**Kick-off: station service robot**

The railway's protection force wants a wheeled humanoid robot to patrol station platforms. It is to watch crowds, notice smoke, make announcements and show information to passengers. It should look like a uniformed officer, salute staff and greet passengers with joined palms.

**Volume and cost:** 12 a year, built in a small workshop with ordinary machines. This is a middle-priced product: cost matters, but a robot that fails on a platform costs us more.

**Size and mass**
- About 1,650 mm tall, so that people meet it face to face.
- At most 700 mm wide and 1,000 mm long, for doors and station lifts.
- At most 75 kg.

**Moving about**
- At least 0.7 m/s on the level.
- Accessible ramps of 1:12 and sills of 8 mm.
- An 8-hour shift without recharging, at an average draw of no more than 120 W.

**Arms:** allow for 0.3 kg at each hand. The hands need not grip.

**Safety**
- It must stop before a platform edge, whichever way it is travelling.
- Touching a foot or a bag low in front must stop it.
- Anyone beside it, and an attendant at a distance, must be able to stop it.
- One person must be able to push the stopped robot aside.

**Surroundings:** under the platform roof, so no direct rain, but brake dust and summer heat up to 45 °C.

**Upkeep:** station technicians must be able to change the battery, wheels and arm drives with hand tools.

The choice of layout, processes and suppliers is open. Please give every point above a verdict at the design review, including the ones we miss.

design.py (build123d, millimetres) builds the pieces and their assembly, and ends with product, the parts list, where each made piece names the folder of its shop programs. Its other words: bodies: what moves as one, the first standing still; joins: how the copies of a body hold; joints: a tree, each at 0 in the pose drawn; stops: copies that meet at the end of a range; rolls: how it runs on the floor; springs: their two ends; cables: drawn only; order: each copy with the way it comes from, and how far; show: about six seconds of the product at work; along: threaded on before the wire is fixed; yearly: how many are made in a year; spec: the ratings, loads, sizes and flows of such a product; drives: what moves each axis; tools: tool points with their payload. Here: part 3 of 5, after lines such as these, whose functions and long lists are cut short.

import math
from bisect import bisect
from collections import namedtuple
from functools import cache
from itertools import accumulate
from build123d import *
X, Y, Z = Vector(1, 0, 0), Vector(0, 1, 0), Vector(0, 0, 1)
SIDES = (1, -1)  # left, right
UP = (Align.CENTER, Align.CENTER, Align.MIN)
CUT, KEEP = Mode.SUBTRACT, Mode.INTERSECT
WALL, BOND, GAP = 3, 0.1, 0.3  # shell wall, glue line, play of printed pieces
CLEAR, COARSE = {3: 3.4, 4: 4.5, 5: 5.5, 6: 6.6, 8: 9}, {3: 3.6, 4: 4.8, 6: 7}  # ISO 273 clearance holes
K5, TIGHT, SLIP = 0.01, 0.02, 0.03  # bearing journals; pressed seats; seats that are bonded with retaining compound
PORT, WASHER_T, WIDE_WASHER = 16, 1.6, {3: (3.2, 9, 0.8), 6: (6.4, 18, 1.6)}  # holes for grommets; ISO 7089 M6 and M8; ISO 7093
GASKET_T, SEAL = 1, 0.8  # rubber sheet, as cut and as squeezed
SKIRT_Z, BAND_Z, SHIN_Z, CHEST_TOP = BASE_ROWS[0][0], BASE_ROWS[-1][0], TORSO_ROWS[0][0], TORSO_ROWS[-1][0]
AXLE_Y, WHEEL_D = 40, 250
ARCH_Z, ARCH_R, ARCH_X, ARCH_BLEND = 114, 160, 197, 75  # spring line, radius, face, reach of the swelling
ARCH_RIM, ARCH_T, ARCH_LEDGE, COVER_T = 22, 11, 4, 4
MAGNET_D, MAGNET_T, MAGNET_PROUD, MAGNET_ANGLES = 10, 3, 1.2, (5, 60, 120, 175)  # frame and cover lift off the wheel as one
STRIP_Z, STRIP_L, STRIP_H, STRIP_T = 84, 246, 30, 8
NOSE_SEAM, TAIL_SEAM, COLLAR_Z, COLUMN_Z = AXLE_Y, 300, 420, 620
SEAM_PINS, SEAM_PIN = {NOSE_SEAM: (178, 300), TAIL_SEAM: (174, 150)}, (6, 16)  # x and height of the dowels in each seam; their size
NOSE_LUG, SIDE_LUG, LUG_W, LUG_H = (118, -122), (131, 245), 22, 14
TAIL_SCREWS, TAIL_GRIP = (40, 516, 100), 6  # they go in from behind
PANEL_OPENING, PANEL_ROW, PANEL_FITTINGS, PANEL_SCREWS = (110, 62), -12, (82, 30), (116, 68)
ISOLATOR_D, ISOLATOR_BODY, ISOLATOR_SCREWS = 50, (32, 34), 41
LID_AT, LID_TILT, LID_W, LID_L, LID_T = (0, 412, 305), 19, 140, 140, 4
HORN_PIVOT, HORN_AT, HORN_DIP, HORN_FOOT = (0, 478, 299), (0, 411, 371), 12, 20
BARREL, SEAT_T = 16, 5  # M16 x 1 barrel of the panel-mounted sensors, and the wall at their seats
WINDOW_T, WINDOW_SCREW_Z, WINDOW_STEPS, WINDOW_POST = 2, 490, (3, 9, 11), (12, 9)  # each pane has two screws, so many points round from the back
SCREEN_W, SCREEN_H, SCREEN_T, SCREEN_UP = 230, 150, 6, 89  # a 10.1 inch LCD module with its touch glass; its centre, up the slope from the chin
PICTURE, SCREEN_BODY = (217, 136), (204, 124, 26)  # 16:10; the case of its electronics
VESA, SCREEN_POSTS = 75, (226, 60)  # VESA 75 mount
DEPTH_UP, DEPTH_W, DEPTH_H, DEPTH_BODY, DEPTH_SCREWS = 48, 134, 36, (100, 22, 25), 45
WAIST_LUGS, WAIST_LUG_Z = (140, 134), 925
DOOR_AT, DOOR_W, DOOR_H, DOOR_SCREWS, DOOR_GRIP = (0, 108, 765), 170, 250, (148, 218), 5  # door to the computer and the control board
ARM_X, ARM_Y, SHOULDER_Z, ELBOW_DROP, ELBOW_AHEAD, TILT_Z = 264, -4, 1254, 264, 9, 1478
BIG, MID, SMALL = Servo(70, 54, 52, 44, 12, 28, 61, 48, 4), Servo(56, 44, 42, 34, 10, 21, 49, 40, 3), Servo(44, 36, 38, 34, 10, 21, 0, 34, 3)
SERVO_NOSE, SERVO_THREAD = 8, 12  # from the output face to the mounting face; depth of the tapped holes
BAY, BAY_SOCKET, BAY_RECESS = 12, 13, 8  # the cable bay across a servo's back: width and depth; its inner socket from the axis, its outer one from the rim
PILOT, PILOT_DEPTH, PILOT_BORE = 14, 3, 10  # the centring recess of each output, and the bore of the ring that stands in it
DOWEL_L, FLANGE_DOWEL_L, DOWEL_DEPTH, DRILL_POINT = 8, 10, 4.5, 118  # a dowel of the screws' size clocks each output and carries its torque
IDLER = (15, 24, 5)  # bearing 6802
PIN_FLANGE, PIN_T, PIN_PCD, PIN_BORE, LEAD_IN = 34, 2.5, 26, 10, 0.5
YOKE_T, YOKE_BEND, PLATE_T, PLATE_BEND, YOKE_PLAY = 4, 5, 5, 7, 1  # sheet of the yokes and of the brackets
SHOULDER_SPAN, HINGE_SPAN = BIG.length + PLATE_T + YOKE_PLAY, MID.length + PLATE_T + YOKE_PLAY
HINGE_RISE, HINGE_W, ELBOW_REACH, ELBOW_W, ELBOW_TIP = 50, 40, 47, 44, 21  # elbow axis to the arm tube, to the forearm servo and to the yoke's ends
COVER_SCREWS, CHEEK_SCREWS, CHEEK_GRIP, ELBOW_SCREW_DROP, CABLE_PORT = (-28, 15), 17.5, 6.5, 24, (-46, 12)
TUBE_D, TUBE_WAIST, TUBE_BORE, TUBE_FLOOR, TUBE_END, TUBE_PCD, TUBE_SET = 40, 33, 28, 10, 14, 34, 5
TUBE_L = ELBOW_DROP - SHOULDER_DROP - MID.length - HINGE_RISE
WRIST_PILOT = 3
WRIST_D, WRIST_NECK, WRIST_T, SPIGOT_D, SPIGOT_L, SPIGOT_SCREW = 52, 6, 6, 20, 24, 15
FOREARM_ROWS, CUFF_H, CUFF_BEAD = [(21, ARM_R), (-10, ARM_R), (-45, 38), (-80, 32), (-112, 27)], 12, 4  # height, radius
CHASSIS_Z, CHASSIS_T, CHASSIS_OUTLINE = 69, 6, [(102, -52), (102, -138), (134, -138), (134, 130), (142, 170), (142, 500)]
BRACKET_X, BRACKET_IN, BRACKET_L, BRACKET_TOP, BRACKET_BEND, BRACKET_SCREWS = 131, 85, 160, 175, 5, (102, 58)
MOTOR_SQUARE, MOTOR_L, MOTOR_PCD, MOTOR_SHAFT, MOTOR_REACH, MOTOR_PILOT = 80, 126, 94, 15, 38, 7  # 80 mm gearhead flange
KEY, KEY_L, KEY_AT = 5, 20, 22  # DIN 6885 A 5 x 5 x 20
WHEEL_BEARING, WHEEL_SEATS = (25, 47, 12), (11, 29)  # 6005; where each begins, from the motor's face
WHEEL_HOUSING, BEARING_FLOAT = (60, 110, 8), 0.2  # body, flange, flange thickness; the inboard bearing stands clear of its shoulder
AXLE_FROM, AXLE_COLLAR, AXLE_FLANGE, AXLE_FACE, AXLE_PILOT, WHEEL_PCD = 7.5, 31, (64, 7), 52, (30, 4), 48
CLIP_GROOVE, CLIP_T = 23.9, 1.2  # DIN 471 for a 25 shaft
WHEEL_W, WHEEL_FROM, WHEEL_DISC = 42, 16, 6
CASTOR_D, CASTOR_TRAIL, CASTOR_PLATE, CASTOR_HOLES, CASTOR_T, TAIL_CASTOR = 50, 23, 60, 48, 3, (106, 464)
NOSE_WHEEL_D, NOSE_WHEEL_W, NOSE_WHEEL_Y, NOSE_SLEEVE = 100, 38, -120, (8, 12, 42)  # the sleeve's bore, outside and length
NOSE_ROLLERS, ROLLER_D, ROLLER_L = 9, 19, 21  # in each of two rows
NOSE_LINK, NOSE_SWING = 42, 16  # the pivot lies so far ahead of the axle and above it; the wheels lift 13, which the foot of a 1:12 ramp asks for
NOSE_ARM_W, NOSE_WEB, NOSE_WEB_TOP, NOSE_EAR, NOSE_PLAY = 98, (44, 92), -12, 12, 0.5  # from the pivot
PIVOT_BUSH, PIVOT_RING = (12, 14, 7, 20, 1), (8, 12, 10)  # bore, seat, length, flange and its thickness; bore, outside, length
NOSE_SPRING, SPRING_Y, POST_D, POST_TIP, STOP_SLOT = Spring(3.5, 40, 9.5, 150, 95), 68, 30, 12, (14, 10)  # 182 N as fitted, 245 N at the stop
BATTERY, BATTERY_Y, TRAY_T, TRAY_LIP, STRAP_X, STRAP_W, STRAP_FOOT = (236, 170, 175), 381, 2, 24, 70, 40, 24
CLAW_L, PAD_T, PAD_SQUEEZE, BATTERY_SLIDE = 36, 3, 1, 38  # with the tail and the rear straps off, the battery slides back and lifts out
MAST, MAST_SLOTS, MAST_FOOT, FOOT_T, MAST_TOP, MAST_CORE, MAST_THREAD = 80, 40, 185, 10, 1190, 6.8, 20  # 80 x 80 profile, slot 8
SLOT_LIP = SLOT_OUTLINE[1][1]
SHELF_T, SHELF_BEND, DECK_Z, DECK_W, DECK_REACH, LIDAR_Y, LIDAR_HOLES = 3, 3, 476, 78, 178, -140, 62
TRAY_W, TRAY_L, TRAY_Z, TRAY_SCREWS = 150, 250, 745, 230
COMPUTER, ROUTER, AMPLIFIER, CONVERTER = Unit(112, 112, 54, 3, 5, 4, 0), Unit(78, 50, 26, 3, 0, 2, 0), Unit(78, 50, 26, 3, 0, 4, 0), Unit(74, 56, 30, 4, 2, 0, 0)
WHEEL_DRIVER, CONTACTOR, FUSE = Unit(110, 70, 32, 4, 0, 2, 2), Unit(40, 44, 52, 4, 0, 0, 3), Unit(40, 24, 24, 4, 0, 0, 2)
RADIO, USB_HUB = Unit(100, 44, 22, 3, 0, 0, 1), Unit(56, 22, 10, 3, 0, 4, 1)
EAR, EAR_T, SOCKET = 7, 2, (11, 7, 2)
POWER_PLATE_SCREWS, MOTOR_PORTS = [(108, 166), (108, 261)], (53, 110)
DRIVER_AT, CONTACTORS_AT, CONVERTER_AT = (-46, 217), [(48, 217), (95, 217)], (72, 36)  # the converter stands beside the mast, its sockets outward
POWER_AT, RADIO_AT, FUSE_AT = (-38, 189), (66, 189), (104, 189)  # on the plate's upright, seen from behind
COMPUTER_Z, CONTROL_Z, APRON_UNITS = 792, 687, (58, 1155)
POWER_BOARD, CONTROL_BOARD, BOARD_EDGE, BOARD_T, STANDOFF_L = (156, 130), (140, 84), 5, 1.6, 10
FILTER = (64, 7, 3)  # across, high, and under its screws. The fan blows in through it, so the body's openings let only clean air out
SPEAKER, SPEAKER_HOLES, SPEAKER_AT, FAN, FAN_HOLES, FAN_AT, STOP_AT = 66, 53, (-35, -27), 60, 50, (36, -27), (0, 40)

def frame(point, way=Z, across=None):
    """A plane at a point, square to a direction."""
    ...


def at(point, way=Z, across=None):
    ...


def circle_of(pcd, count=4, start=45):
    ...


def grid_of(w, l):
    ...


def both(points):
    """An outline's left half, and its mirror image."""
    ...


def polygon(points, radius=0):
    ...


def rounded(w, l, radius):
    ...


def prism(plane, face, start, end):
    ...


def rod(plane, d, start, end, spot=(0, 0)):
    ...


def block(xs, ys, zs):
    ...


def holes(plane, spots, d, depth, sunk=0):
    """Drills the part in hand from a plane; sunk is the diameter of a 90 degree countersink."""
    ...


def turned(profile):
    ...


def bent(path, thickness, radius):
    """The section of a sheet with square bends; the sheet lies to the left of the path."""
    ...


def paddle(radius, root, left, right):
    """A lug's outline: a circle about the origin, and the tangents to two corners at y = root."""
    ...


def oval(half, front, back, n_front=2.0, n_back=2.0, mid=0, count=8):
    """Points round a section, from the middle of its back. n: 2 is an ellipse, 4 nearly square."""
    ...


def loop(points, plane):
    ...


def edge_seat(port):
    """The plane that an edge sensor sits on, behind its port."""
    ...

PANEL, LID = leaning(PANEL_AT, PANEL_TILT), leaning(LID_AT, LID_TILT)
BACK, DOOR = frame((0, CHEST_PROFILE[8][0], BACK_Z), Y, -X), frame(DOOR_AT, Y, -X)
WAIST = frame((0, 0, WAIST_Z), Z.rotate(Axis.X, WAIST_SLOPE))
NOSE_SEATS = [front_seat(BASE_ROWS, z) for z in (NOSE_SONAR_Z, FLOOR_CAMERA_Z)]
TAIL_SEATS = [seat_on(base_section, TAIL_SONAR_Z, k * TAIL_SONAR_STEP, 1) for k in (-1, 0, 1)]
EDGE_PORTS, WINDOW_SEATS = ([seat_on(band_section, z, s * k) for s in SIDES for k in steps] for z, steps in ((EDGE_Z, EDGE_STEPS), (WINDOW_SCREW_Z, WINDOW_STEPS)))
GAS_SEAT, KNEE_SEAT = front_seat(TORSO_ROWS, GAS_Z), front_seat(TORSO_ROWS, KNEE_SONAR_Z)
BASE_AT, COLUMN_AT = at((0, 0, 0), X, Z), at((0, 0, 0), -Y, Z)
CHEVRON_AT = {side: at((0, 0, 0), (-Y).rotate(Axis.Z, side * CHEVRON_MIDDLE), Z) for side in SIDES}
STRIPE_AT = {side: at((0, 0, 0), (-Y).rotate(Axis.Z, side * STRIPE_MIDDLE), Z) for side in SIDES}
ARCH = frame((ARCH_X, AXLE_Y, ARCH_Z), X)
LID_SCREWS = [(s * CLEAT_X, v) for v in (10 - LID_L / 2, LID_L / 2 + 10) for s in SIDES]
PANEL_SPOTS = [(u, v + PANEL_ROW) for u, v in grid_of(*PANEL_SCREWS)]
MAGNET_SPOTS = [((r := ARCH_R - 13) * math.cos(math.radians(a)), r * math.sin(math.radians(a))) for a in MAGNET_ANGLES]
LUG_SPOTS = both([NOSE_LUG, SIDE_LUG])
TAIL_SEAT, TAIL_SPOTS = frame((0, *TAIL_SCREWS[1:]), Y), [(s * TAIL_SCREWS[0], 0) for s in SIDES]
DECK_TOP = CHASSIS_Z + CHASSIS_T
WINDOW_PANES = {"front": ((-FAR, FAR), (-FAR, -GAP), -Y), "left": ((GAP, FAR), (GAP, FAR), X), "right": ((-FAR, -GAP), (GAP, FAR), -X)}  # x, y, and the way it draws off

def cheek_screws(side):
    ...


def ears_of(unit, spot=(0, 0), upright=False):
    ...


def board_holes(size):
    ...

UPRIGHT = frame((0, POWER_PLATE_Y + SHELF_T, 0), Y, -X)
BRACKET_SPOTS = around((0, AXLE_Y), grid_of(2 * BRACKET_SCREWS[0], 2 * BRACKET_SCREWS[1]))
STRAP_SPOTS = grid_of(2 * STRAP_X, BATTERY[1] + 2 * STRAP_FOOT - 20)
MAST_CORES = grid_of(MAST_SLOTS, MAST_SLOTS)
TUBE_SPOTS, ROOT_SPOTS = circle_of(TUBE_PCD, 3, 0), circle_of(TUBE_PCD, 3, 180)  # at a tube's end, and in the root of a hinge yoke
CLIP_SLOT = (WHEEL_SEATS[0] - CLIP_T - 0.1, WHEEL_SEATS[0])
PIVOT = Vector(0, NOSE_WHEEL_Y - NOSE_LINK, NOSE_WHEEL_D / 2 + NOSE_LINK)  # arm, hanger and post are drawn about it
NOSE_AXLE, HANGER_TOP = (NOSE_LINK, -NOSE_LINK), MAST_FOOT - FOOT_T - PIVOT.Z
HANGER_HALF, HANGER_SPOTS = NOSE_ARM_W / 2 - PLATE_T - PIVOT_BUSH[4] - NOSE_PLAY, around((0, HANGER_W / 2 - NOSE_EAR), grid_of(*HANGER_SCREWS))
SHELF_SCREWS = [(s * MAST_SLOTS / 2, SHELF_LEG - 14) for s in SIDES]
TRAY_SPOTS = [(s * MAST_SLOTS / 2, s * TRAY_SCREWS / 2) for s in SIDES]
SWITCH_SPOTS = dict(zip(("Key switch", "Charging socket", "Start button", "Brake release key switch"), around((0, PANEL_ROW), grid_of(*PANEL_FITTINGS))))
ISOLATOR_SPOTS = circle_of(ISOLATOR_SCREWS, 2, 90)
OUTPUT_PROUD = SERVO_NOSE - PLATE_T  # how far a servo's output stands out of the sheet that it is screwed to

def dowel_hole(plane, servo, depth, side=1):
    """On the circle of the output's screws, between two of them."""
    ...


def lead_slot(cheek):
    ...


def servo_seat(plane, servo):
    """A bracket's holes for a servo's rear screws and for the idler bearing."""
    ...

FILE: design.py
def make_hinge_bracket():
    """For elbows and head, about the hinge's axis (x): the web carries the servo, the foot lies under a tube or the head plate."""
    web, sides = YOKE_PLAY - HINGE_SPAN / 2, (ELBOW_AHEAD - HINGE_W / 2, ELBOW_AHEAD + HINGE_W / 2)
    straight = HINGE_RISE - PLATE_T - PLATE_BEND - 3
    with BuildPart() as bracket:
        add(prism(Plane.XZ, bent([(TUBE_D / 2 + 2, HINGE_RISE), (web, HINGE_RISE), (web, straight)], PLATE_T, PLATE_BEND), -sides[1], -sides[0]))
        fillet(bracket.edges().filter_by(Axis.Z).group_by(Axis.X)[-1], 8)
        add(prism(Plane.YZ, paddle(MID.rear_pcd / 2 + 6, straight, *sides), web, web + PLATE_T))
        servo_seat(frame((web, 0, 0), -X), MID)
        foot = frame((0, ELBOW_AHEAD, HINGE_RISE))
        holes(foot, TUBE_SPOTS, CLEAR[3], PLATE_T)
        holes(foot, [(0, 0)], PORT, PLATE_T)
    return bracket.part


def make_hinge_yoke(slotted=True):
    """For elbows and head, about the hinge's axis (x); the output is on +x, the idler on -x."""
    half, sides = HINGE_SPAN / 2 + YOKE_T, (ELBOW_AHEAD - ELBOW_W / 2, ELBOW_AHEAD + ELBOW_W / 2)
    straight = YOKE_T + YOKE_BEND + 3 - ELBOW_REACH
    output, idler, root = frame((half, 0, 0), X), frame((-half, 0, 0), -X), frame((0, ELBOW_AHEAD, YOKE_T - ELBOW_REACH))
    with BuildPart() as yoke:
        add(prism(Plane.XZ, bent([(-half, straight), (-half, -ELBOW_REACH), (half, -ELBOW_REACH), (half, straight)], YOKE_T, YOKE_BEND), -sides[1], -sides[0]))
        add([prism(Plane.YZ, paddle(ELBOW_TIP, straight, *sides), x, x + YOKE_T) for x in (-half, half - YOKE_T)])
        holes(output, circle_of(MID.out_pcd), CLEAR[3], YOKE_T)
        holes(output, [(0, 0)], PILOT, YOKE_T, sunk=PILOT + 2 * LEAD_IN)
        dowel_hole(output, MID, YOKE_T, -1)
        holes(output, cheek_screws(1), 3, YOKE_T)
        holes(idler, [(0, 0)], IDLER[0], YOKE_T, sunk=IDLER[0] + 2 * LEAD_IN)
        holes(idler, circle_of(PIN_PCD) + [(y, -z) for y, z in cheek_screws(-1)], 3, YOKE_T)
        holes(root, ROOT_SPOTS, CLEAR[3], YOKE_T)
        holes(root, [(0, 0)], PORT, YOKE_T)
        if slotted:
            lead_slot(output)
    return yoke.part


PIN_L = PIN_T + YOKE_T + YOKE_PLAY + IDLER[2]


def pin_profile():
    end = PIN_T - PIN_L
    return [(PIN_BORE, end), (IDLER[0] - 0.02, end, 0.5), (IDLER[0] - 0.02, 0), (PIN_FLANGE, 0, 0.3), (PIN_FLANGE, PIN_T, 0.3), (PIN_BORE, PIN_T)]


def make_idler_pin():
    with BuildPart() as pin:
        add(turned(pin_profile()))
        holes(Plane.XY.offset(PIN_T), circle_of(PIN_PCD), CLEAR[3], PIN_T)
    return pin.part


def tube_profile():
    step = (TUBE_D - TUBE_WAIST) / 2
    return [(PILOT, 0), (TUBE_D, 0, 0.5), (TUBE_D, -TUBE_END), (TUBE_WAIST, -TUBE_END - 2 * step), (TUBE_WAIST, TUBE_END + 2 * step - TUBE_L), (TUBE_D, TUBE_END - TUBE_L),
            (TUBE_D, -TUBE_L, 0.5), (TUBE_BORE, -TUBE_L), (TUBE_BORE, -TUBE_FLOOR), (PILOT, -TUBE_FLOOR)]


TUBE_THREAD, SET_THREAD = 10, 8


def make_link_tube():
    """Upper arms, forearms and the neck."""
    with BuildPart() as tube:
        add(turned(tube_profile()))
        holes(Plane.XY, circle_of(MID.out_pcd), CLEAR[3], TUBE_FLOOR)
        dowel_hole(Plane.XY, MID, TUBE_FLOOR)
        for plane, spots, depth in ((frame((0, 0, -TUBE_L), -Z), TUBE_SPOTS, TUBE_THREAD), (frame((0, TUBE_D / 2, -TUBE_SET), Y), [(0, 0)], SET_THREAD)):
            holes(plane, spots, 2.5, depth + 2)
            holes(plane, spots, 3, depth)
    return tube.part


def wrist_profile():
    face = -WRIST_NECK - WRIST_T
    return [(0, WRIST_PILOT), (TUBE_BORE - 0.1, WRIST_PILOT, LEAD_IN), (TUBE_BORE - 0.1, 0), (TUBE_D, 0, 0.3), (TUBE_D, -WRIST_NECK), (WRIST_D, -WRIST_NECK, 1), (WRIST_D, face, 1), (SPIGOT_D, face), (SPIGOT_D, face - SPIGOT_L, 1), (0, face - SPIGOT_L)]


def make_wrist_flange():
    face = -WRIST_NECK - WRIST_T
    with BuildPart() as flange:
        add(turned(wrist_profile()))
        holes(frame((0, 0, face), -Z), TUBE_SPOTS, CLEAR[3], -face, sunk=6.9)
        holes(frame((SPIGOT_D / 2, 0, face - SPIGOT_SCREW), X), [(0, 0)], 4, SPIGOT_D)
    return flange.part


# ---------------------------------------------------------------- bought parts

HEADS = {"ISO4762": {3: (5.5, 3, 2.5), 4: (7, 4, 3), 5: (8.5, 5, 4), 6: (10, 6, 5), 8: (13, 8, 6)}, "ISO7380": {3: (5.7, 1.65, 2), 4: (7.6, 2.2, 2.5), 6: (10.5, 3.3, 4)},
         "ISO10642": {3: (6.72, 1.86, 2), 4: (8.96, 2.48, 2.5)}, "TAPPING": {2.9: (5.5, 2.4, 1.6), 4.2: (8, 3.5, 2.4)}}  # head across, high, and its key


@cache
def make_screw(standard, d, length):
    across, high, key = HEADS[standard][d]
    heads = {"ISO4762": [(d, 0), (across, 0), (across, high, 0.1 * d), (0, high)], "ISO10642": [(d, -high), (across, 0), (0, 0)]}
    head = heads.get(standard, [(d, 0), (across, 0), (across, 0.2 * high), (0.85 * across, 0.7 * high), (0.55 * across, high), (0, high)])
    with BuildPart() as screw:
        add(turned([(0, -length), (d, -length, 0.12 * d), *head]))
        with BuildSketch(Plane.XY.offset(head[-1][1])):
            RegularPolygon(key / 2, 6, major_radius=False)
        extrude(amount=-0.55 * high, mode=CUT)
    return screw.part


@cache
def make_ring(bore, outside, low, high):
    """Bearing rings, inserts and magnets."""
    with BuildPart() as ring:
        add(turned([(bore, low), (outside, low), (outside, high), (bore, high)]))
    return ring.part


def make_race(bearing, outer, sealed=False):
    bore, outside, width = bearing
    wall = 0.32 * (outside - bore)
    inner = bore + wall + 0.5 if sealed else outside - wall
    seat, race = (outside, inner) if outer else (bore, bore + wall)
    with BuildPart() as ring:
        add(turned([(race, 0), (seat, 0, 0.3), (seat, width, 0.3), (race, width)]))
    return ring.part


def make_nut(d, flats, high):
    with BuildPart() as nut:
        with BuildSketch():
            RegularPolygon(flats / 2, 6, major_radius=False)
            Circle(d / 2, mode=CUT)
        extrude(amount=high)
    return nut.part


LOCK_NUTS = {6: (10, 5.2, 7), 8: (13, 6.8, 9.2)}  # ISO 7040: across flats, height of the hexagon, and overall


def make_lock_nut(d):
    flats, hexagon, high = LOCK_NUTS[d]
    with BuildPart() as nut:
        add(make_nut(d, flats, hexagon))
        add(turned([(d, hexagon), (0.94 * flats, hexagon), (0.8 * flats, high), (d, high)]))
    return nut.part


def make_bush(hole, length):
    """Lines a hole that a twisting cable passes."""
    with BuildPart() as bush:
        add(turned([(hole - 2, -length, 0.4), (hole - 0.05, -length), (hole - 0.05, 0), (hole - 2, 0, 0.4)]))
    return bush.part


def make_grommet(hole, panel):
    with BuildPart() as grommet:
        add(turned([(hole - 4, -1.5, 0.6), (hole + 1.4, -1.5, 0.6), (hole + 1.4, 0), (hole, 0), (hole, panel), (hole + 3, panel), (hole + 3, panel + 1.5, 0.6), (hole - 4, panel + 1.5, 0.6)]))
    return grommet.part


def make_flanged_bush(bore, seat, length, flange, thick):
    with BuildPart() as bush:
        add(turned([(bore, thick - length), (seat, thick - length, 0.3), (seat, 0), (flange, 0), (flange, thick), (bore, thick, 0.3)]))
    return bush.part


def make_dowel(d, length):
    with BuildPart() as pin:
        add(turned([(0, 0), (d, 0, 0.1 * d), (d, length, 0.1 * d), (0, length)]))
    return pin.part


def make_standoff():
    with BuildPart() as post:
        with BuildSketch():
            RegularPolygon(2.75, 6, major_radius=False, rotation=30)
        extrude(amount=STANDOFF_L)
        add(rod(Plane.XY, 3, -6, 0))
        holes(Plane.XY.offset(STANDOFF_L), [(0, 0)], 3, 6)
    return post.part


def make_slot_nut():
    with BuildPart() as nut:
        add(prism(Plane.YZ, polygon(both([(3.9, 1.2), (3.9, 0), (6.75, 0), (6.75, -4), (4.35, -6.4)])), -8, 14))
        with Locations((11.6, 0, -5.95)):
            Sphere(1.75)
        holes(Plane.XY.offset(1.2), [(0, 0)], 6, 8)
    return nut.part


def make_key():
    with BuildPart() as key:
        with BuildSketch():
            SlotOverall(KEY_L, KEY)
        extrude(amount=KEY)
    return key.part


def make_circlip():
    with BuildPart() as clip:
        with BuildSketch():
            with Locations((0, 0.6)):
                Circle(CLIP_GROOVE / 2 + 2.4)
            with Locations((4.1, -13.6), (-4.1, -13.6)):  # lugs
                RectangleRounded(4, 5.2, 0.5)
                Circle(1, mode=CUT)
            Circle(CLIP_GROOVE / 2, mode=CUT)
            with Locations((0, -14)):
                Rectangle(4.2, 10, mode=CUT)
        extrude(amount=CLIP_T)
    return clip.part


def rear_spots(servo):
    return circle_of(servo.rear_pcd) if servo.front_pcd else circle_of(servo.rear_pcd, 3, 270)


def socket_of(servo, outer=True):
    """The two bus sockets in a servo's bay: one faces the rim, the other the hollow shaft."""
    return Vector(0, servo.d / 2 - BAY_RECESS if outer else BAY_SOCKET, BAY / 2 - servo.length)


def make_servo_case(servo):
    d, end, recess = servo.d, -servo.length, -SERVO_THREAD - 3.2
    with BuildPart() as case:
        add(turned([(servo.out + 0.2, -1), (servo.pilot - 0.04, -1, 0.4), (servo.pilot - 0.04, -SERVO_NOSE), (d, -SERVO_NOSE, 0.5), (d, end, 0.5), (IDLER[0] + 4, end),
                    (IDLER[0] + 4, end + BAY), (servo.bore + 3.2, end + BAY), (servo.bore + 3.2, recess), (servo.out + 0.2, recess)]))
        add([block((-BAY / 2, BAY / 2), ys, (end, end + BAY)) for ys in ((0, BAY_SOCKET), (socket_of(servo).Y, d))], mode=CUT)
        holes(frame((0, 0, end), -Z), [(x, -y) for x, y in rear_spots(servo)], servo.m, SERVO_THREAD)
        if servo.front_pcd:
            holes(Plane.XY.offset(-SERVO_NOSE), circle_of(servo.front_pcd), servo.m, SERVO_THREAD)
    return case.part


def make_servo_output(servo):
    end = BAY + 0.5 - servo.length
    with BuildPart() as output:
        add(turned([(servo.bore, -PILOT_DEPTH), (PILOT, -PILOT_DEPTH), (PILOT, 0, 0.3), (servo.out, 0, 0.3), (servo.out, -SERVO_THREAD - 3), (servo.bore + 3, -SERVO_THREAD - 3), (servo.bore + 3, end), (servo.bore, end, 0.5)]))
        holes(Plane.XY, circle_of(servo.out_pcd), servo.m, SERVO_THREAD)
        holes(Plane.XY, [(servo.out_pcd / 2, 0)], servo.m + TIGHT, DOWEL_L / 2)
    return output.part


def make_gearmotor():
    with BuildPart() as motor:
        extrude(rounded(MOTOR_SQUARE, MOTOR_SQUARE, 7), -55)  # gearhead and motor flange
        add(turned([(0, -55), (MOTOR_SQUARE - 2, -55), (MOTOR_SQUARE - 2, -94, 1), (72, -94), (72, -MOTOR_L, 3), (0, -MOTOR_L)]))  # motor, then brake and encoder
        add(rod(Plane.XY, WHEEL_BEARING[1] - 0.08, 0, MOTOR_PILOT))
        add([block((s * 34, s * 46), (-10, 10), (-88, -68)) for s in SIDES])  # sockets
        holes(Plane.XY, circle_of(MOTOR_PCD), 6, SERVO_THREAD)
        holes(Plane.XY.offset(MOTOR_PILOT), [(0, 0)], MOTOR_SHAFT + 0.1, 40)
    return motor.part

def make_gearmotor_shaft():
    with BuildPart() as shaft:
        add(turned([(0, -32), (MOTOR_SHAFT - SLIP, -32), (MOTOR_SHAFT - SLIP, MOTOR_REACH, 0.8), (0, MOTOR_REACH)]))
        with BuildSketch(frame((MOTOR_SHAFT / 2 - 3, 0, KEY_AT), X, Z)):
            SlotOverall(KEY_L, KEY - TIGHT)
        extrude(amount=KEY, mode=CUT)
    return shaft.part


def make_wheel_rim():
    rim, face, end = WHEEL_D - 40, AXLE_FACE, WHEEL_FROM + WHEEL_W
    with BuildPart() as wheel:
        add(turned([(AXLE_PILOT[0], face), (rim - 10, face, 4), (rim - 10, WHEEL_FROM), (rim, WHEEL_FROM), (rim, end), (AXLE_PILOT[0], end)]))
        holes(Plane.XY.offset(end), circle_of(WHEEL_PCD), CLEAR[6], WHEEL_DISC)
        holes(Plane.XY.offset(end), circle_of(135, 6, 0), 44, WHEEL_DISC)
    return wheel.part


def make_tyre():
    with BuildPart() as tyre:
        add(make_ring(WHEEL_D - 40, WHEEL_D, WHEEL_FROM, WHEEL_FROM + WHEEL_W))
        fillet(tyre.edges().filter_by(GeomType.CIRCLE).sort_by(SortBy.RADIUS)[-2:], 9)
    return tyre.part


CASTOR_AXLE = (0, CASTOR_TRAIL, CASTOR_D / 2 - CHASSIS_Z)


def make_castor_plate():
    with BuildPart() as top:
        extrude(rounded(CASTOR_PLATE, CASTOR_PLATE, 5), -CASTOR_T)
        holes(Plane.XY, grid_of(CASTOR_HOLES, CASTOR_HOLES), 6.4, CASTOR_T)
        add(turned([(0, -CASTOR_T), (30, -CASTOR_T), (36, -7), (8, -7), (8, -13.2), (12, -13.2), (12, -15), (0, -15)]))  # race and king pin
    return top.part


def make_castor_fork():
    axle = frame(CASTOR_AXLE, X)
    with BuildPart() as fork:
        add(make_ring(8.2, 40, -13, -7.1))
        add([prism(axle, paddle(8, -CASTOR_AXLE[2] - 12, -CASTOR_TRAIL - 13, 13 - CASTOR_TRAIL), x, x + 2) for x in (-14.5, 12.5)])
        add(rod(axle, 6, -18, 18))
    return fork.part


def make_castor_wheel():
    axle = frame(CASTOR_AXLE, X)
    with BuildPart() as wheel:
        add(rod(axle, CASTOR_D, -10, 10))
        fillet(wheel.edges().filter_by(GeomType.CIRCLE), 3)
        add(rod(axle, 14, -12.3, 12.3))
        add(rod(axle, 6.1, -15, 15), mode=CUT)
    return wheel.part


def make_nose_wheel():
    r, half = NOSE_WHEEL_D / 2, ROLLER_L / 2
    axis, end = r - ROLLER_D / 2, math.sqrt(r * r - half * half)
    with BuildPart() as roller:
        with BuildSketch():
            with BuildLine():
                ThreePointArc((end, -half), (r, 0), (end, half))
                Polyline((end, half), (axis, half), (axis, -half), (end, -half))
            make_face()
        revolve(axis=Axis((axis, 0, 0), Y))
    with BuildPart() as wheel:
        add(make_ring(NOSE_SLEEVE[1] + 0.1, NOSE_WHEEL_D - ROLLER_D + 5, 3 - NOSE_WHEEL_W / 2, NOSE_WHEEL_W / 2 - 3))
        for k in range(2 * NOSE_ROLLERS):
            add(Rot(0, 0, 180 * k / NOSE_ROLLERS) * Pos(0, 0, SIDES[k % 2] * (NOSE_WHEEL_W - ROLLER_D) / 2) * roller.part)
    return wheel.part


BATTERY_PLUGS = [frame((x, -BATTERY[1] / 2 - 10, BATTERY[2] - 30), -Y) for x in (-20, 20)]  # the shrouded power plug, and the data plug of its BMS


def make_battery():
    with BuildPart() as battery:
        Box(*BATTERY, align=UP)
        fillet(battery.edges(), 5)
        add([prism(seat, rounded(w, 16, 2), -11, 0) for seat, w in zip(BATTERY_PLUGS, (36, 16))])
    return battery.part


def make_battery_pad():
    with BuildPart() as pad:
        Box(STRAP_W, CLAW_L - 6, PAD_T, align=UP)
    return pad.part


def sockets_of(unit):
    """Planes on a box's sockets: those of its upper end, of its lower end, then of its top."""
    def row(count):
        return [(k - (count - 1) / 2) * unit.w / count for k in range(count)]
    ends = [frame((x, way * unit.l / 2, max(unit.h - 12, unit.h / 2)), Y * way) for way, count in zip(SIDES, (unit.upper, unit.lower)) for x in row(count)]
    return [seat.offset(SOCKET[2]) for seat in ends + [frame((x, 0, unit.h)) for x in row(unit.top)]]


def make_unit(unit, fins=0):
    with BuildPart() as box:
        extrude(rounded(unit.w, unit.l, 3), unit.h)
        extrude(rounded(unit.w + 4 * EAR, min(unit.l, 30), 3), EAR_T)
        holes(Plane.XY.offset(EAR_T), ears_of(unit), CLEAR[unit.m], EAR_T)
        add([prism(seat, rounded(*SOCKET[:2], 1), -SOCKET[2] - 1, 0) for seat in sockets_of(unit)])
        for k in range(fins):
            x = (k - (fins - 1) / 2) * 7
            add(block((x - 2, x + 2), (-unit.l, unit.l), (unit.h - 6, unit.h)), mode=CUT)
    return box.part


LIDAR_SOCKET = frame((0, 38, 8), Y)


def make_lidar():
    with BuildPart() as lidar:
        extrude(rounded(LIDAR_HOLES + 12, LIDAR_HOLES + 12, 6), EAR_T)
        add(turned([(0, 0), (70, 0), (70, 24, 1), (64, 24), (64, 46, 4), (0, 46)]))
        add(prism(LIDAR_SOCKET, rounded(*SOCKET[:2], 1), -6, 0))
        holes(Plane.XY.offset(EAR_T), grid_of(LIDAR_HOLES, LIDAR_HOLES), CLEAR[3], EAR_T)
    return lidar.part


def make_screen():
    w, h, deep = SCREEN_BODY
    with BuildPart() as screen:
        extrude(rounded(SCREEN_W, SCREEN_H, 2), SCREEN_T)
        extrude(rounded(w, h, 3), -deep)
        add(prism(Plane.XY, rounded(PICTURE[0] + 1, PICTURE[1] + 1, 0), SCREEN_T - 1, SCREEN_T), mode=CUT)
        holes(frame((0, 0, -deep), -Z), grid_of(VESA, VESA), 4, 8)
    return screen.part


def make_screen_glass():
    with BuildPart() as glass:
        add(prism(Plane.XY, rounded(*PICTURE, 0), SCREEN_T - 1, SCREEN_T))
    return glass.part


def make_depth_camera():
    w, h, deep = DEPTH_BODY
    with BuildPart() as camera:
        extrude(rounded(w, h, h / 2 - 1), deep)
        for x, d in ((-34, 11), (-12, 8), (14, 11), (34, 9)):  # lenses and projector
            holes(Plane.XY.offset(deep), [(x, 0)], d, 1)
        holes(frame((0, 0, 0), -Z), [(s * DEPTH_SCREWS / 2, 0) for s in SIDES], 3, 9)
    return camera.part


BARREL_L = 16


def make_barrel_unit(d, high, lens=0, sunk=1):
    """A round lamp, sensor or switch that a nut holds in a panel."""
    top = [(lens, high), (lens, high - sunk), (0, high - sunk)] if lens else [(0, high)]
    with BuildPart() as unit:
        add(turned([(0, -BARREL_L), (BARREL, -BARREL_L), (BARREL, 0), (d, 0), (d, high, min(high / 3, 2)), *top]))
    return unit.part


def make_isolator():
    d, deep = ISOLATOR_BODY
    with BuildPart() as switch:
        add(turned([(0, -deep), (d, -deep), (d, 0), (ISOLATOR_D, 0), (ISOLATOR_D, SHELF_T, 0.5), (d + 2, SHELF_T), (d + 2, 12), (d - 2, 12), (d - 2, 28, 2), (0, 28)]))
        add(prism(Plane.XY, rounded(d - 6, 8, 3), 28, 34))  # the knob's grip
        holes(Plane.XY.offset(SHELF_T), ISOLATOR_SPOTS, CLEAR[3], SHELF_T)
    return switch.part


def make_face_camera():
    with BuildPart() as camera:
        add(rod(Plane.XY, BARREL, -BARREL_L, 0))
        extrude(rounded(52, 44, 8), 6)
        add(prism(Plane.XY, (rounded(60, 52, 12) - rounded(50, 42, 7)) & (Pos(0, 24) * rounded(70, 20, 0)), 0, 13))  # visor
        holes(Plane.XY.offset(6), [(0, 0)], 19, 2)
        holes(Plane.XY.offset(6), grid_of(32, 24), 12, 1.5)  # four lamps
    return camera.part


def make_gas_sensor():
    with BuildPart() as sensor:
        with BuildSketch():
            SlotOverall(58, 26)
        extrude(amount=9)
        fillet(sensor.faces().sort_by(Axis.Z)[-1].edges(), 3)
        add(rod(Plane.XY, BARREL, -BARREL_L, 0))
    return sensor.part


HORN = frame(HORN_AT, Y.rotate(Axis.X, -HORN_DIP), -X)


HORN_ROWS, HORN_RIM = [(108, 44), (160, 48), (205, 59), (232, 70)], (3, 6)  # along the horn, half width; the rim's stand-off and length


def horn_section(z, half):
    """A rounded square."""
    return loop(oval(half, -half, half, 3, 3), Plane.XY.offset(z))


def make_megaphone_body():
    pivot = HORN.to_local_coords(Vector(HORN_PIVOT))
    with BuildPart() as body:
        add(Solid.make_loft([horn_section(*row) for row in ((0, 38), (4, 41), (30, 44), (108, 44))], ruled=True))
        add(Solid.extrude(Face(horn_section(0, 33)), Z * 2), mode=CUT)
        add(prism(Plane.XY, Pos(0, 17) * rounded(30, 12, 2), 0.5, 3))  # display
        add([block((-27, 27), (y - 1, y + 1), (0, 3)) for y in (7, -10)])  # ribs between the display and the two rows of keys
        add([rod(Plane.XY, 8, -1, 3, (11 * (k - (count - 1) / 2), y)) for count, y in ((4, -1.5), (3, -18)) for k in range(count)])
        foot = frame(pivot, X, Z)
        add(prism(foot, paddle(9, -22, -12, 12), -HORN_FOOT / 2, HORN_FOOT / 2))
        add(rod(foot, CLEAR[6], -HORN_FOOT, HORN_FOOT), mode=CUT)
    return body.part


def make_megaphone_horn():
    throat, (mouth, across) = HORN_ROWS[0][0], HORN_ROWS[-1]
    with BuildPart() as horn:
        add(Solid.make_loft([horn_section(z, half) for z, half in HORN_ROWS]))
        add(Solid.extrude(Face(horn_section(mouth - 1, across + HORN_RIM[0])), Z * HORN_RIM[1]))
        add(Solid.make_loft([horn_section(z, half) for z, half in ((throat + 4, 41), *((z, half - WALL) for z, half in HORN_ROWS[1:]), (mouth + HORN_RIM[1], across))]), mode=CUT)
        add(turned([(0, throat), (44, throat), (32, 200), (0, 210)]))  # the reflector
    return horn.part


def make_speaker():
    with BuildPart() as speaker:
        extrude(rounded(SPEAKER, SPEAKER, 6), -EAR_T)
        add(turned([(0, -EAR_T), (62, -EAR_T), (36, -18), (45, -18), (45, -33), (0, -33)]))
        add(turned([(0, 0), (56, 0), (20, -12), (0, -9)]), mode=CUT)
        holes(Plane.XY, grid_of(SPEAKER_HOLES, SPEAKER_HOLES), CLEAR[3], EAR_T)
    return speaker.part


def make_fan():
    with BuildPart() as fan:
        extrude(rounded(FAN, FAN, 4), -25)
        add(make_ring(26, FAN - 3, -25, 0), mode=CUT)
        add([block((10, FAN / 2 - 1), (-1, 1), (-22, -3)).rotate(Axis.Z, 360 * k / 7) for k in range(7)])
        holes(Plane.XY, grid_of(FAN_HOLES, FAN_HOLES), 3.4, 25)
    return fan.part


def make_fan_filter():
    across, high, foot = FILTER
    with BuildPart() as guard:
        extrude(rounded(across, across, 5), high)
        holes(Plane.XY.offset(high - 1.5), [(0, 0)], FAN - 4, high)
        with BuildSketch(Plane.XY.offset(high)):
            for k in range(-3, 4):
                with Locations((0, 7.5 * k)):
                    SlotOverall(round(2 * math.sqrt(27 ** 2 - (7.5 * k) ** 2)), 5.5)
        extrude(amount=-high, mode=CUT)
        holes(Plane.XY.offset(high), grid_of(FAN_HOLES, FAN_HOLES), CLEAR[4], high)
        holes(Plane.XY.offset(high), grid_of(FAN_HOLES, FAN_HOLES), 9, high - foot)
    return guard.part


def make_stop_body():
    with BuildPart() as body:
        add(turned([(0, -13), (22, -13), (22, 0), (29.5, 0), (29.5, 11, 1.2), (18.3, 11), (18.3, 5), (0, 5)]))
    return body.part


def make_stop_head():
    with BuildPart() as head:
        add(turned([(0, 10), (18, 10), (18, 20), (40, 20, 1.5), (40, 39, 7), (0, 39)]))
    return head.part


def make_stop_nut():
    with BuildPart() as nut:
        add(make_ring(22, 29, -8, -2))
        holes(Plane.XY, circle_of(29, 12, 0), 2.9, 8)
    return nut.part


def make_stop_contacts():
    with BuildPart() as contacts:
        add(block((-14.75, 14.75), (-14.75, 14.75), (-19, -13)))
        add(block((-10, 10), (-19, 19), (-47, -19)))
    return contacts.part


# ---------------------------------------------------------------- where everything goes, in the order of assembly

PLACES, BODIES, JOINS = {}, {"base": []}, []
HERE, OVER, ROUND = Location(), Rot(180, 0, 0), Rot(0, 0, 180)
SIDE_NAMES = {1: "left", -1: "right"}
LOCK = " with thread lock"  # a nylon patch to DIN 267-28, which is used again and spares the plastics


def heading(place, way):
    return [round(v, 5) for v in (place * Pos(way)).position - place.position]


def spread(place, spots, z=0):
    return [place * Pos(x, y, z) for x, y in spots]


class Job:
    """A run of assembly steps. A piece gets its place, its body and its joins as it is fitted."""

    def __init__(self, name, body="base"):
        self.name, self.body, self.steps = name, body, []

    def step(self, copies, place, way, travel):
        move = {"path": [heading(place, leg) for leg in way]} if isinstance(way, list) else {"from": heading(place, way), "travel": travel}
        self.steps.append({"put": copies, **(move if self.steps else {})})

    def fit(self, parts, places, way=Z, travel=120, **joins):
        """parts: a piece, or the pieces of a bought unit with their bodies. way: where it comes from, in its own frame."""
        parts, fitted = parts if isinstance(parts, dict) else {parts: self.body}, []
        places = places if isinstance(places, list) else [places]
        for place in places:
            for piece, body in parts.items():
                PLACES.setdefault(piece, []).append(place)
                fitted.append(f"{piece}-{len(PLACES[piece])}")
                BODIES.setdefault(body or self.body, []).append(fitted[-1])
        self.step(fitted, places[0], way, travel)
        for how, others in joins.items():
            JOINS.extend([copy, other, how] for copy in fitted[::len(parts)] for other in (others if isinstance(others, list) else [others]))
        return fitted if len(fitted) > 1 else fitted[0]

    def screw(self, screw, place, spots=((0, 0),), z=0):
        return self.fit(screw + LOCK * (not screw.startswith("Tapping")), spread(place, spots, z), travel=float(screw.split("x")[-1]) + 8)

    def bolt(self, screw, place):
        self.fit("Washer M6", place, travel=20)
        self.screw(screw, place, z=WASHER_T)

    def mount(self, job, place=HERE, way=Z, travel=150):
        """Brings in a group that was built aside."""
        self.steps.append({"group": job.name, "steps": job.steps})
        self.step([f"@{job.name}"], place, way, travel)

    def bearing(self, name, place, way, turns_with, **seat):
        return self.fit({f"{name} outer ring": None, f"{name} inner ring": turns_with}, place, way, 60, **seat)[1]

    def servo(self, size, place, way, turns, dowel, travel=120):
        """dowel: the way from the axis to the output's dowel, with the joint at 0."""
        motor = self.fit({f"{size} servo case": None, f"{size} servo output": turns}, place, way, travel)
        PLACES[f"{size} servo output"][-1] = at(place.position, heading(place, Z), dowel)
        return motor

    def locate(self, joint, servo, turns, ring=True):
        """Sets the dowel and the pilot ring into a servo's output with retaining compound, so that no pressing force goes through its bearing.
        The link draws off both along the axis."""
        output, place = output_of(joint)
        self.fit({f"Dowel {servo.m}x{DOWEL_L}": turns}, place * Pos(servo.out_pcd / 2, 0, -DOWEL_L / 2), travel=16, glue=output)
        if ring:
            self.fit({"Pilot ring": turns}, place, travel=16, glue=output)

    def box(self, name, unit, place, way=Z):
        self.fit(name, place, way)
        self.screw(f"Cap screw M{unit.m}x{2 * unit.m}", place, ears_of(unit), EAR_T)

    def board(self, name, size, place):
        self.fit("Standoff", spread(place, board_holes(size)), travel=30)
        self.fit(name, place * Pos(0, 0, STANDOFF_L))
        self.screw("Button screw M3x6", place, board_holes(size), STANDOFF_L + BOARD_T)

    def fitting(self, name, seat, panel=SEAT_T):
        """A sensor, lamp or switch, and its nut behind the panel."""
        self.fit(name, seat, travel=40)
        self.fit("Panel nut", seat * Pos(0, 0, -panel - 4), -Z, 16)

    def inserts(self, m, place, spots, shell):
        self.fit(f"Insert M{m}", spread(place, spots), travel=20, press=shell)


MOTORS = {}  # joint: the fixed and the moving part of its drive
TYRES = []


def output_of(joint):
    """A servo's output, and its place, whose x points to the dowel."""
    piece, count = MOTORS[joint][1].split("-")
    return MOTORS[joint][1], PLACES[piece][int(count) - 1]


def drive_unit(side):
    name, place = f"{SIDE_NAMES[side]} wheel", at((side * BRACKET_X, AXLE_Y, WHEEL_D / 2), X * side)
    hub = Job(f"{name} hub")
    axle = hub.fit({"Axle": name}, place)
    outboard = hub.fit({"Wheel bearing outer ring": None, "Wheel bearing inner ring": name}, place * Pos(0, 0, WHEEL_SEATS[1]), -Z, 60)
    hub.fit({"Wheel spacer": name}, place, -Z, 40)
    housing = hub.fit("Wheel housing", place, -Z, 60)
    inboard = hub.fit({"Wheel bearing outer ring": None, "Wheel bearing inner ring": name}, place * Pos(0, 0, WHEEL_SEATS[0]), -Z, 60)
    for outer, inner in (outboard, inboard):  # pressed on by their inner rings; the outer rings slide into retaining compound
        JOINS.extend([[inner, axle, "press"], [outer, housing, "glue"]])
    hub.fit({"Circlip": name}, place * Pos(0, 0, CLIP_SLOT[1] - CLIP_T), -Z, 30, snap=axle)
    motor = Job(f"{name} motor", name)
    MOTORS[name] = motor.fit({"Gearmotor": "base", "Gearmotor shaft": name}, place)
    motor.fit("Key", place * at((MOTOR_SHAFT / 2 - 3, 0, KEY_AT), X, Z), travel=30, press=MOTORS[name][1])
    JOINS.append([MOTORS[name][1], axle, "glue"])  # a demountable retaining compound keeps the keyed seat from fretting as the wheel reverses
    unit = Job(f"{name} drive")
    unit.fit("Drive bracket", Pos(place.position) * Rot(0, 90 - 90 * side, 0))
    unit.mount(motor, place, -Z)
    unit.mount(hub, place)
    unit.screw("Cap screw M6x20", place, circle_of(MOTOR_PCD), PLATE_T + WHEEL_HOUSING[2])
    unit.body = name
    TYRES.append([name, unit.fit({"Wheel rim": name, "Tyre": name}, place)[1]])
    unit.screw("Button screw M6x12", place, circle_of(WHEEL_PCD), AXLE_FACE + WHEEL_DISC)
    return unit


CASTORS = {f"{SIDE_NAMES[side]} tail": (side * TAIL_CASTOR[0], TAIL_CASTOR[1]) for side in SIDES}
BATTERY_AT, STOPS, SPRINGS = Pos(0, BATTERY_Y, DECK_TOP + TRAY_T), [], []


def nose_axis(side, x, spot=(0, 0)):
    """On the nose arm's pivot or axle, facing outward."""
    return at(PIVOT + Vector(side * x, *spot), X * side, -Z)


def build_nose(job):
    """Under the tongue of the mast's foot. The arm is held against its spring while the stop screw goes in."""
    pivot, axis, cheek = Pos(PIVOT), Pos(PIVOT + Y * SPRING_Y), NOSE_ARM_W / 2
    job.fit("Nose hanger", pivot, -Z)
    job.screw("Cap screw M6x12", pivot * Pos(0, 0, HANGER_TOP) * Rot(0, 180, 0), HANGER_SPOTS, YOKE_T)
    post = job.fit("Spring post", axis, -Z)
    job.screw("Cap screw M8x25", axis, z=HANGER_TOP + FOOT_T)
    spring = job.fit("Nose spring", axis * Pos(0, 0, NOSE_WEB_TOP), -Z)
    group = Job("nose arm", "nose arm")
    arm = group.fit("Nose arm", pivot)
    for side, name in SIDE_NAMES.items():
        group.fit("Pivot bush", nose_axis(side, cheek - PLATE_T) * OVER, travel=20, press=arm)
        wheel = group.fit({"Nose wheel sleeve": None, "Nose wheel": f"{name} nose wheel"}, nose_axis(side, cheek + NOSE_SLEEVE[2] / 2, NOSE_AXLE), travel=60)[1]
        TYRES.append([f"{name} nose wheel", wheel])
        group.screw("Cap screw M8x60", nose_axis(side, cheek + NOSE_SLEEVE[2], NOSE_AXLE))
        group.fit("Lock nut M8", nose_axis(side, cheek - PLATE_T, NOSE_AXLE) * OVER, travel=20)
    job.mount(group, way=-Z)
    for side in SIDES:
        job.fit("Pivot ring", nose_axis(side, HANGER_HALF), travel=60)
        job.screw("Cap screw M8x30", nose_axis(side, HANGER_HALF + PIVOT_RING[2]))
        job.fit("Lock nut M8", nose_axis(side, HANGER_HALF - YOKE_T) * OVER, travel=20)
    under = axis * Pos(0, 0, NOSE_WEB_TOP - PLATE_T) * OVER
    washer = job.fit("Washer M8", under, travel=20)
    job.screw("Cap screw M8x40", under, z=WASHER_T)
    STOPS.extend({"joint": "nose arm", "at": end, "between": [arm, stop]} for end, stop in ((0, washer), (NOSE_SWING, post)))
    low, high = (list(axis.position + Z * (NOSE_WEB_TOP + z)) for z in (0, NOSE_SPRING.fitted))
    SPRINGS.append({"copy": spring, "from": ["nose arm", low], "to": ["base", high]})


def build_power_plate():
    group, foot, upright, turn = Job("power plate"), Pos(0, 0, DECK_TOP + SHELF_T), UPRIGHT.location, Rot(0, 0, 90)
    group.fit("Power plate", HERE)
    group.fit("Plate grommet", spread(upright, both([MOTOR_PORTS]), -SHELF_T), travel=20)
    group.board("Power board", POWER_BOARD, upright * Pos(*POWER_AT))
    group.box("Radio stop receiver", RADIO, upright * Pos(*RADIO_AT) * turn)
    group.box("Main fuse", FUSE, upright * Pos(*FUSE_AT) * turn)
    group.box("Wheel driver", WHEEL_DRIVER, foot * Pos(*DRIVER_AT))
    for spot in CONTACTORS_AT:
        group.box("Contactor", CONTACTOR, foot * Pos(*spot) * turn)
    return group


def battery_straps(job, end):
    """The pair in front (-1) or behind (1)."""
    job.fit("Battery strap", [BATTERY_AT * Rot(0, 0, 90 - 90 * end) * Pos(side * STRAP_X, 0) for side in SIDES], travel=220)
    job.screw("Cap screw M6x10", BATTERY_AT, [(x, y) for x, y in STRAP_SPOTS if y * end > 0], TRAY_T)


def build_chassis(job):
    top, under = Pos(0, 0, DECK_TOP), Pos(0, 0, CHASSIS_Z) * Rot(0, 180, 0)
    job.fit("Chassis plate", Pos(0, 0, CHASSIS_Z))
    for name, spot in CASTORS.items():
        castor = job.fit({"Tail castor plate": None, "Tail castor fork": f"{name} fork", "Tail castor wheel": f"{name} castor"}, Pos(*spot, CHASSIS_Z), -Z)
        TYRES.append([f"{name} castor", castor[2]])
        job.screw("Cap screw M5x8", Pos(*spot, CHASSIS_Z) * OVER, grid_of(CASTOR_HOLES, CASTOR_HOLES), CASTOR_T)
    for side in SIDES:
        job.mount(drive_unit(side), travel=260)
    job.screw("Cap screw M5x12", under, BRACKET_SPOTS)
    job.mount(build_power_plate(), travel=260)
    job.screw("Cap screw M5x8", top, both(POWER_PLATE_SCREWS), SHELF_T)
    job.fit("Battery tray", top * Pos(0, BATTERY_Y))
    battery_straps(job, -1)
    mast, foot = Job("mast"), Pos(0, 0, MAST_FOOT)
    mast.fit("Mast", foot)
    mast.fit("Mast foot", foot * Pos(0, 0, -FOOT_T), -Z)
    mast.screw("Cap screw M8x25", foot * OVER, MAST_CORES, FOOT_T)
    build_nose(mast)
    job.mount(mast, travel=200)
    job.screw("Cap screw M5x16", foot, BRACKET_SPOTS)
    job.box("Converter", CONVERTER, foot * Pos(*CONVERTER_AT) * Rot(0, 0, -90))


ARCHES = [ARCH.location, at((-ARCH_X, AXLE_Y, ARCH_Z), -X, -Y)]


def seam_pins(job, y, fast):
    job.fit(f"Dowel {SEAM_PIN[0]}x{SEAM_PIN[1]}", spread(at((0, y - SEAM_PIN[1] / 2, 0), Y, -X), both([SEAM_PINS[y]])), travel=30, glue=fast)


def build_base_shell(job):
    shell, panel, lid = Job("base shell"), PANEL.location, LID.location
    nose = shell.fit("Base nose", BASE_AT)
    for name, seat in zip(("Sonar", "Floor camera"), NOSE_SEATS):
        shell.fitting(name, seat.location)
    seam_pins(shell, NOSE_SEAM, nose)
    middle = shell.fit("Base middle", BASE_AT, -Y, glue=nose)
    seam_pins(shell, TAIL_SEAM, middle)
    collar = [shell.fit("Base collar front", HERE, glue=nose), shell.fit("Base collar rear", HERE, glue=middle)]
    JOINS.append([*collar, "glue"])
    for port in EDGE_PORTS:
        shell.fit("Port liner", edge_seat(port).location, travel=40, glue=collar[port.origin.Y > NOSE_SEAM])
        shell.fitting("Edge sensor", edge_seat(port).location)
    for seat in WINDOW_SEATS:
        shell.inserts(4, seat.offset(-WINDOW_T - BOND).location, [(0, 0)], collar[seat.origin.Y > NOSE_SEAM])
    for (x, y), half in ((NOSE_LUG, nose), (SIDE_LUG, middle)):
        shell.inserts(6, Pos(0, y, DECK_TOP) * OVER, [(x, 0), (-x, 0)], half)
    for spot in PANEL_SPOTS:
        shell.inserts(4, panel, [spot], collar[1] if PANEL.from_local_coords(spot).Z > COLLAR_Z else middle)
    shell.fit("Bumper", HERE, -Y, glue=nose)
    magnets = [[shell.fit("Magnet", seat, travel=20, glue=nose if seat.position.Y < NOSE_SEAM else middle) for seat in spread(place, MAGNET_SPOTS, -MAGNET_PROUD - MAGNET_T)]
               for place in ARCHES]
    rim = shell.fit("Panel frame", panel, glue=middle)
    shell.fit("Panel gasket", panel, travel=30)
    switches, sealed = Job("switch panel"), panel * Pos(0, 0, SEAL)
    switches.fit("Switch panel", sealed)
    for name, spot in SWITCH_SPOTS.items():
        switches.fitting(name, sealed * Pos(*spot, SHELF_T), SHELF_T)
    switches.fit("Battery isolator", sealed * Pos(0, PANEL_ROW, SHELF_T), travel=60)
    switches.screw("Button screw M3x6", sealed * Pos(0, PANEL_ROW), ISOLATOR_SPOTS, 2 * SHELF_T)
    shell.mount(switches, panel)
    shell.screw("Button screw M4x10", sealed, PANEL_SPOTS, SHELF_T)
    shell.fit("Panel hood", panel, glue=rim)
    job.mount(shell, travel=MAST_TOP)
    job.screw("Cap screw M6x12", Pos(0, 0, CHASSIS_Z) * Rot(0, 180, 0), LUG_SPOTS)
    pack = Job("battery")
    pack.fit("Battery pad", spread(BATTERY_AT, grid_of(2 * STRAP_X, BATTERY[1] - CLAW_L - 6), BATTERY[2]), travel=20, glue=pack.fit("Battery", BATTERY_AT))
    job.mount(pack, way=[Y * BATTERY_SLIDE, Z * 300])
    battery_straps(job, 1)
    boot = Job("base tail")
    boot.inserts(4, lid, LID_SCREWS, boot.fit("Base tail", BASE_AT))
    for seat in TAIL_SEATS:
        boot.fitting("Sonar", seat.location)
    job.mount(boot, way=Y, travel=260)
    job.fit("Wide washer M6", spread(TAIL_SEAT.location, TAIL_SPOTS, TAIL_GRIP), travel=60)
    job.screw("Button screw M6x16", TAIL_SEAT.location, TAIL_SPOTS, TAIL_GRIP + WIDE_WASHER[6][2])
    for side, place, fixed in zip(SIDES, ARCHES, magnets):
        door = Job(f"{SIDE_NAMES[side]} wheel cover")
        rim = door.fit("Arch frame", place)
        cover = door.fit("Wheel cover", place * Pos(0, 0, ARCH_LEDGE), glue=rim)
        door.fit("Side strip", place * Pos(0, STRIP_Z - ARCH_Z, ARCH_LEDGE + COVER_T), glue=cover)
        JOINS.extend([a, b, "magnet"] for a, b in zip(door.fit("Magnet", spread(place, MAGNET_SPOTS, -MAGNET_PROUD), -Z, 20, glue=rim), fixed))
        job.mount(door, place)
    job.fit("Lid gasket", lid, travel=30)
    hatch, pivot, lid = Job("tail lid"), at(HORN_PIVOT, X), lid * Pos(0, 0, SEAL)
    hatch.fit("Tail lid", lid)
    hatch.fit("Lid grommet", lid, travel=20)
    hatch.fit({"Megaphone body": None, "Megaphone horn": None}, HORN.location, Y)
    head, tip = (pivot * turn * Pos(0, 0, HORN_FOOT / 2 + 8) for turn in (HERE, OVER))
    hatch.bolt("Cap screw M6x50", head)
    hatch.fit("Washer M6", tip, travel=20)
    hatch.fit("Lock nut M6", tip * Pos(0, 0, WASHER_T), travel=20)
    job.mount(hatch, lid)
    job.fit("Lid cleat", spread(lid, LID_SCREWS[2:]))
    job.screw("Button screw M4x10", lid, LID_SCREWS, LID_T)


def mast_face(way, z):
    """The front (-1) or rear (1) of the mast; y points up."""
    return at((0, way * MAST / 2, z), Y * way, -X * way)


def build_column(job):
    leg = SHELF_SCREWS[0][1]
    faces = [mast_face(-1, DECK_Z + leg), *(mast_face(way, WAIST_LUG_Z - leg) for way in (-1, 1))]
    seats = [*(spread(face, [(x, 0) for x, _ in SHELF_SCREWS]) for face in faces), spread(mast_face(1, TRAY_Z), TRAY_SPOTS)]
    for pair in sorted(seats, key=lambda pair: min(seat.position.Z for seat in pair)):
        job.fit("Slot nut", [at(seat.position, heading(seat, Z), Z) * Pos(0, 0, -SLOT_LIP) for seat in pair], X, MAST_TOP - DECK_Z)
    plates = [("Lidar shelf", Pos(0, -MAST / 2, DECK_Z), Z), ("Waist shelf", Pos(0, -MAST / 2, WAIST_LUG_Z) * Rot(0, 180, 0), -Y),
              ("Waist shelf", Pos(0, MAST / 2, WAIST_LUG_Z) * OVER, -Y), ("Electronics tray", mast_face(1, TRAY_Z), Z)]
    for (name, place, way), pair in zip(plates, seats):
        job.fit(name, place, way, 60)
        job.fit(f"Button screw M6x12{LOCK}", [seat * Pos(0, 0, SHELF_T) for seat in pair], travel=20)
    deck = Pos(0, LIDAR_Y, DECK_Z + SHELF_T)
    job.fit("Lidar", deck, travel=80)
    job.screw("Cap screw M3x6", deck, grid_of(LIDAR_HOLES, LIDAR_HOLES), EAR_T)
    job.box("Computer", COMPUTER, mast_face(1, COMPUTER_Z) * Pos(0, 0, SHELF_T))
    job.board("Control board", CONTROL_BOARD, mast_face(1, CONTROL_Z) * Pos(0, 0, SHELF_T))
    shell = Job("column")
    column = shell.fit("Column", COLUMN_AT)
    shin = shell.fit("Shin ring", HERE, -Z, glue=column)
    shell.fit("Waist ring", WAIST.location, glue=column)
    for side in SIDES:
        shell.fit(f"Chevron {SIDE_NAMES[side]}", CHEVRON_AT[side], glue=[column, shin])
        shell.fit(f"Shin stripe {SIDE_NAMES[side]}", STRIPE_AT[side], glue=[column, shin])
    shell.inserts(4, DOOR.location, grid_of(*DOOR_SCREWS), column)
    shell.fitting("Gas sensor", GAS_SEAT.location)
    shell.fitting("Sonar", KNEE_SEAT.location)
    job.mount(shell, travel=MAST_TOP - BAND_Z)
    job.fit("Washer M3", spread(HERE, grid_of(*WAIST_LUGS), WAIST_LUG_Z + 12), travel=20)
    job.screw("Cap screw M3x16", HERE, grid_of(*WAIST_LUGS), WAIST_LUG_Z + 12 + WIDE_WASHER[3][2])
    job.fit("Column door", DOOR.location, travel=80)
    job.screw("Button screw M4x10", DOOR.location, grid_of(*DOOR_SCREWS), DOOR_GRIP)
    for name, (_, _, way) in WINDOW_PANES.items():  # the panes come off again, to clean them and to reach lidar and edge sensors
        job.fit(f"Lidar window {name}", HERE, way, 220)
    for seat in WINDOW_SEATS:
        job.fit("Rubber washer M4", seat.location, travel=20)
        job.screw("Black button screw M4x8", seat.location, z=SEAL)


def fit_hub(job, name, hub, joint, turns):
    """Screws a servo to the sheet that its output stands through, and puts the hub on; the link's screws go through both."""
    servo, place = hub.servo, output_of(joint)[1]
    job.screw(f"Cap screw M{servo.m}x12", place, circle_of(servo.front_pcd), -OUTPUT_PROUD)
    job.locate(joint, servo, turns, ring=False)
    group = Job(f"{turns} hub", turns)
    group.fit(f"Dowel {servo.m}x{DOWEL_L}", place * Pos(servo.out_pcd / 2, 0, hub.length - DOWEL_L / 2), travel=16, glue=group.fit(name, place))
    job.mount(group, place)


def close_yoke(job, joint, idler, servo, span):
    """Pins a yoke's one cheek into the idler bearing, and locates and screws the other to its servo. Nothing is bonded to yoke or servo."""
    cheek, seat, group = span / 2 + YOKE_T, output_of(joint)[1] * Pos(0, 0, YOKE_T), Job(f"{joint} flange", job.body)
    job.fit("Idler pin", idler * Pos(0, 0, cheek), travel=30)
    flange = group.fit(f"{'Large' if servo is BIG else 'Medium'} pilot flange", seat)
    group.fit(f"Dowel {servo.m}x{FLANGE_DOWEL_L}", seat * Pos(servo.out_pcd / 2, 0, PIN_T - FLANGE_DOWEL_L), travel=16, glue=flange)
    group.fit("Flange bush", seat * Pos(0, 0, PIN_T), travel=20, glue=flange)  # the lead twists in it
    job.mount(group, seat, travel=30)
    job.screw("Cap screw M4x16" if servo is BIG else "Button screw M3x12", seat, circle_of(servo.out_pcd), PIN_T)
    job.screw("Button screw M3x6", idler, circle_of(PIN_PCD), cheek + PIN_T)


def hinge_servo(job, bracket, place, turns):
    """Puts the servo on a hinge bracket, then the idler bearing, which stops on the servo's back."""
    web = place * at((YOKE_PLAY - HINGE_SPAN / 2, 0, 0), -X)
    motor = job.servo("Medium", place * at((HINGE_SPAN / 2, 0, 0), X), Z, turns, -Y)
    job.screw("Countersunk screw M3x12", web, circle_of(MID.rear_pcd))
    job.bearing("Idler bearing", web * Pos(0, 0, -IDLER[2]), Z, turns, glue=bracket)  # the glue of all bearings is retaining compound
    return motor


def sleeved_tube(job, joint, servo, tube, cover):
    """Screws a link tube to the servo above it, and slides its cover on."""
    job.locate(joint, servo, job.body)
    job.fit("Link tube", tube, -Z)
    job.screw("Cap screw M3x16", tube * OVER, circle_of(MID.out_pcd), TUBE_FLOOR)
    job.mount(cover, way=-Z, travel=200)
    job.screw("Cap screw M3x10", tube * at((0, TUBE_D / 2 + 4, -TUBE_SET), Y))

def build_forearm(arm, side, elbow):
    name = SIDE_NAMES[side]
    fork, forearm, tube = Job(f"{name} elbow fork", f"{name} elbow fork"), f"{name} forearm", elbow * Pos(0, ELBOW_AHEAD, -ELBOW_REACH - SMALL.length)
    fork.fit("Hinge yoke", elbow)
    MOTORS[f"{name} forearm twist"] = fork.servo("Small", tube * at((0, 0, 0), -Z, Y), Z, forearm, X)
    fork.screw("Cap screw M3x12", tube, ROOT_SPOTS, SMALL.length + YOKE_T)
    arm.mount(fork, way=-Y)  # the elbow servo's lead slides into the cheek's slot
    arm.body = fork.body
    close_yoke(arm, f"{name} elbow", elbow * at((0, 0, 0), -X), MID, HINGE_SPAN)
    for way, cheek in zip(SIDES, ("output", "idler")):
        arm.fit(f"Elbow cheek {cheek}", elbow, X * way)
        arm.screw("Button screw M3x10", elbow * at((0, 0, 0), X * way), [(y, way * z) for y, z in cheek_screws(way)], HINGE_SPAN / 2 + YOKE_T + CHEEK_GRIP)
    arm.body = forearm
    cover, wrist = Job(f"{forearm} sleeve", forearm), tube * Pos(0, 0, -TUBE_L)
    sleeve = cover.fit("Forearm sleeve", tube)
    cover.fit("Forearm cuff", tube * Pos(0, 0, FOREARM_ROWS[0][0]), glue=sleeve)
    cover.fit("Wrist ring", wrist, -Z, glue=sleeve)
    sleeved_tube(arm, f"{name} forearm twist", SMALL, tube, cover)
    palm = wrist * Pos(0, 0, -WRIST_NECK - WRIST_T)
    arm.fit("Wrist flange", wrist, -Z)
    arm.screw("Countersunk screw M3x20", palm * OVER, TUBE_SPOTS)
    arm.fit(f"Hand {name}", palm, -Z)
    arm.screw("Cap screw M4x12", palm * at((-side * (SPIGOT_D / 2 + 5), 0, -SPIGOT_SCREW), -X * side))
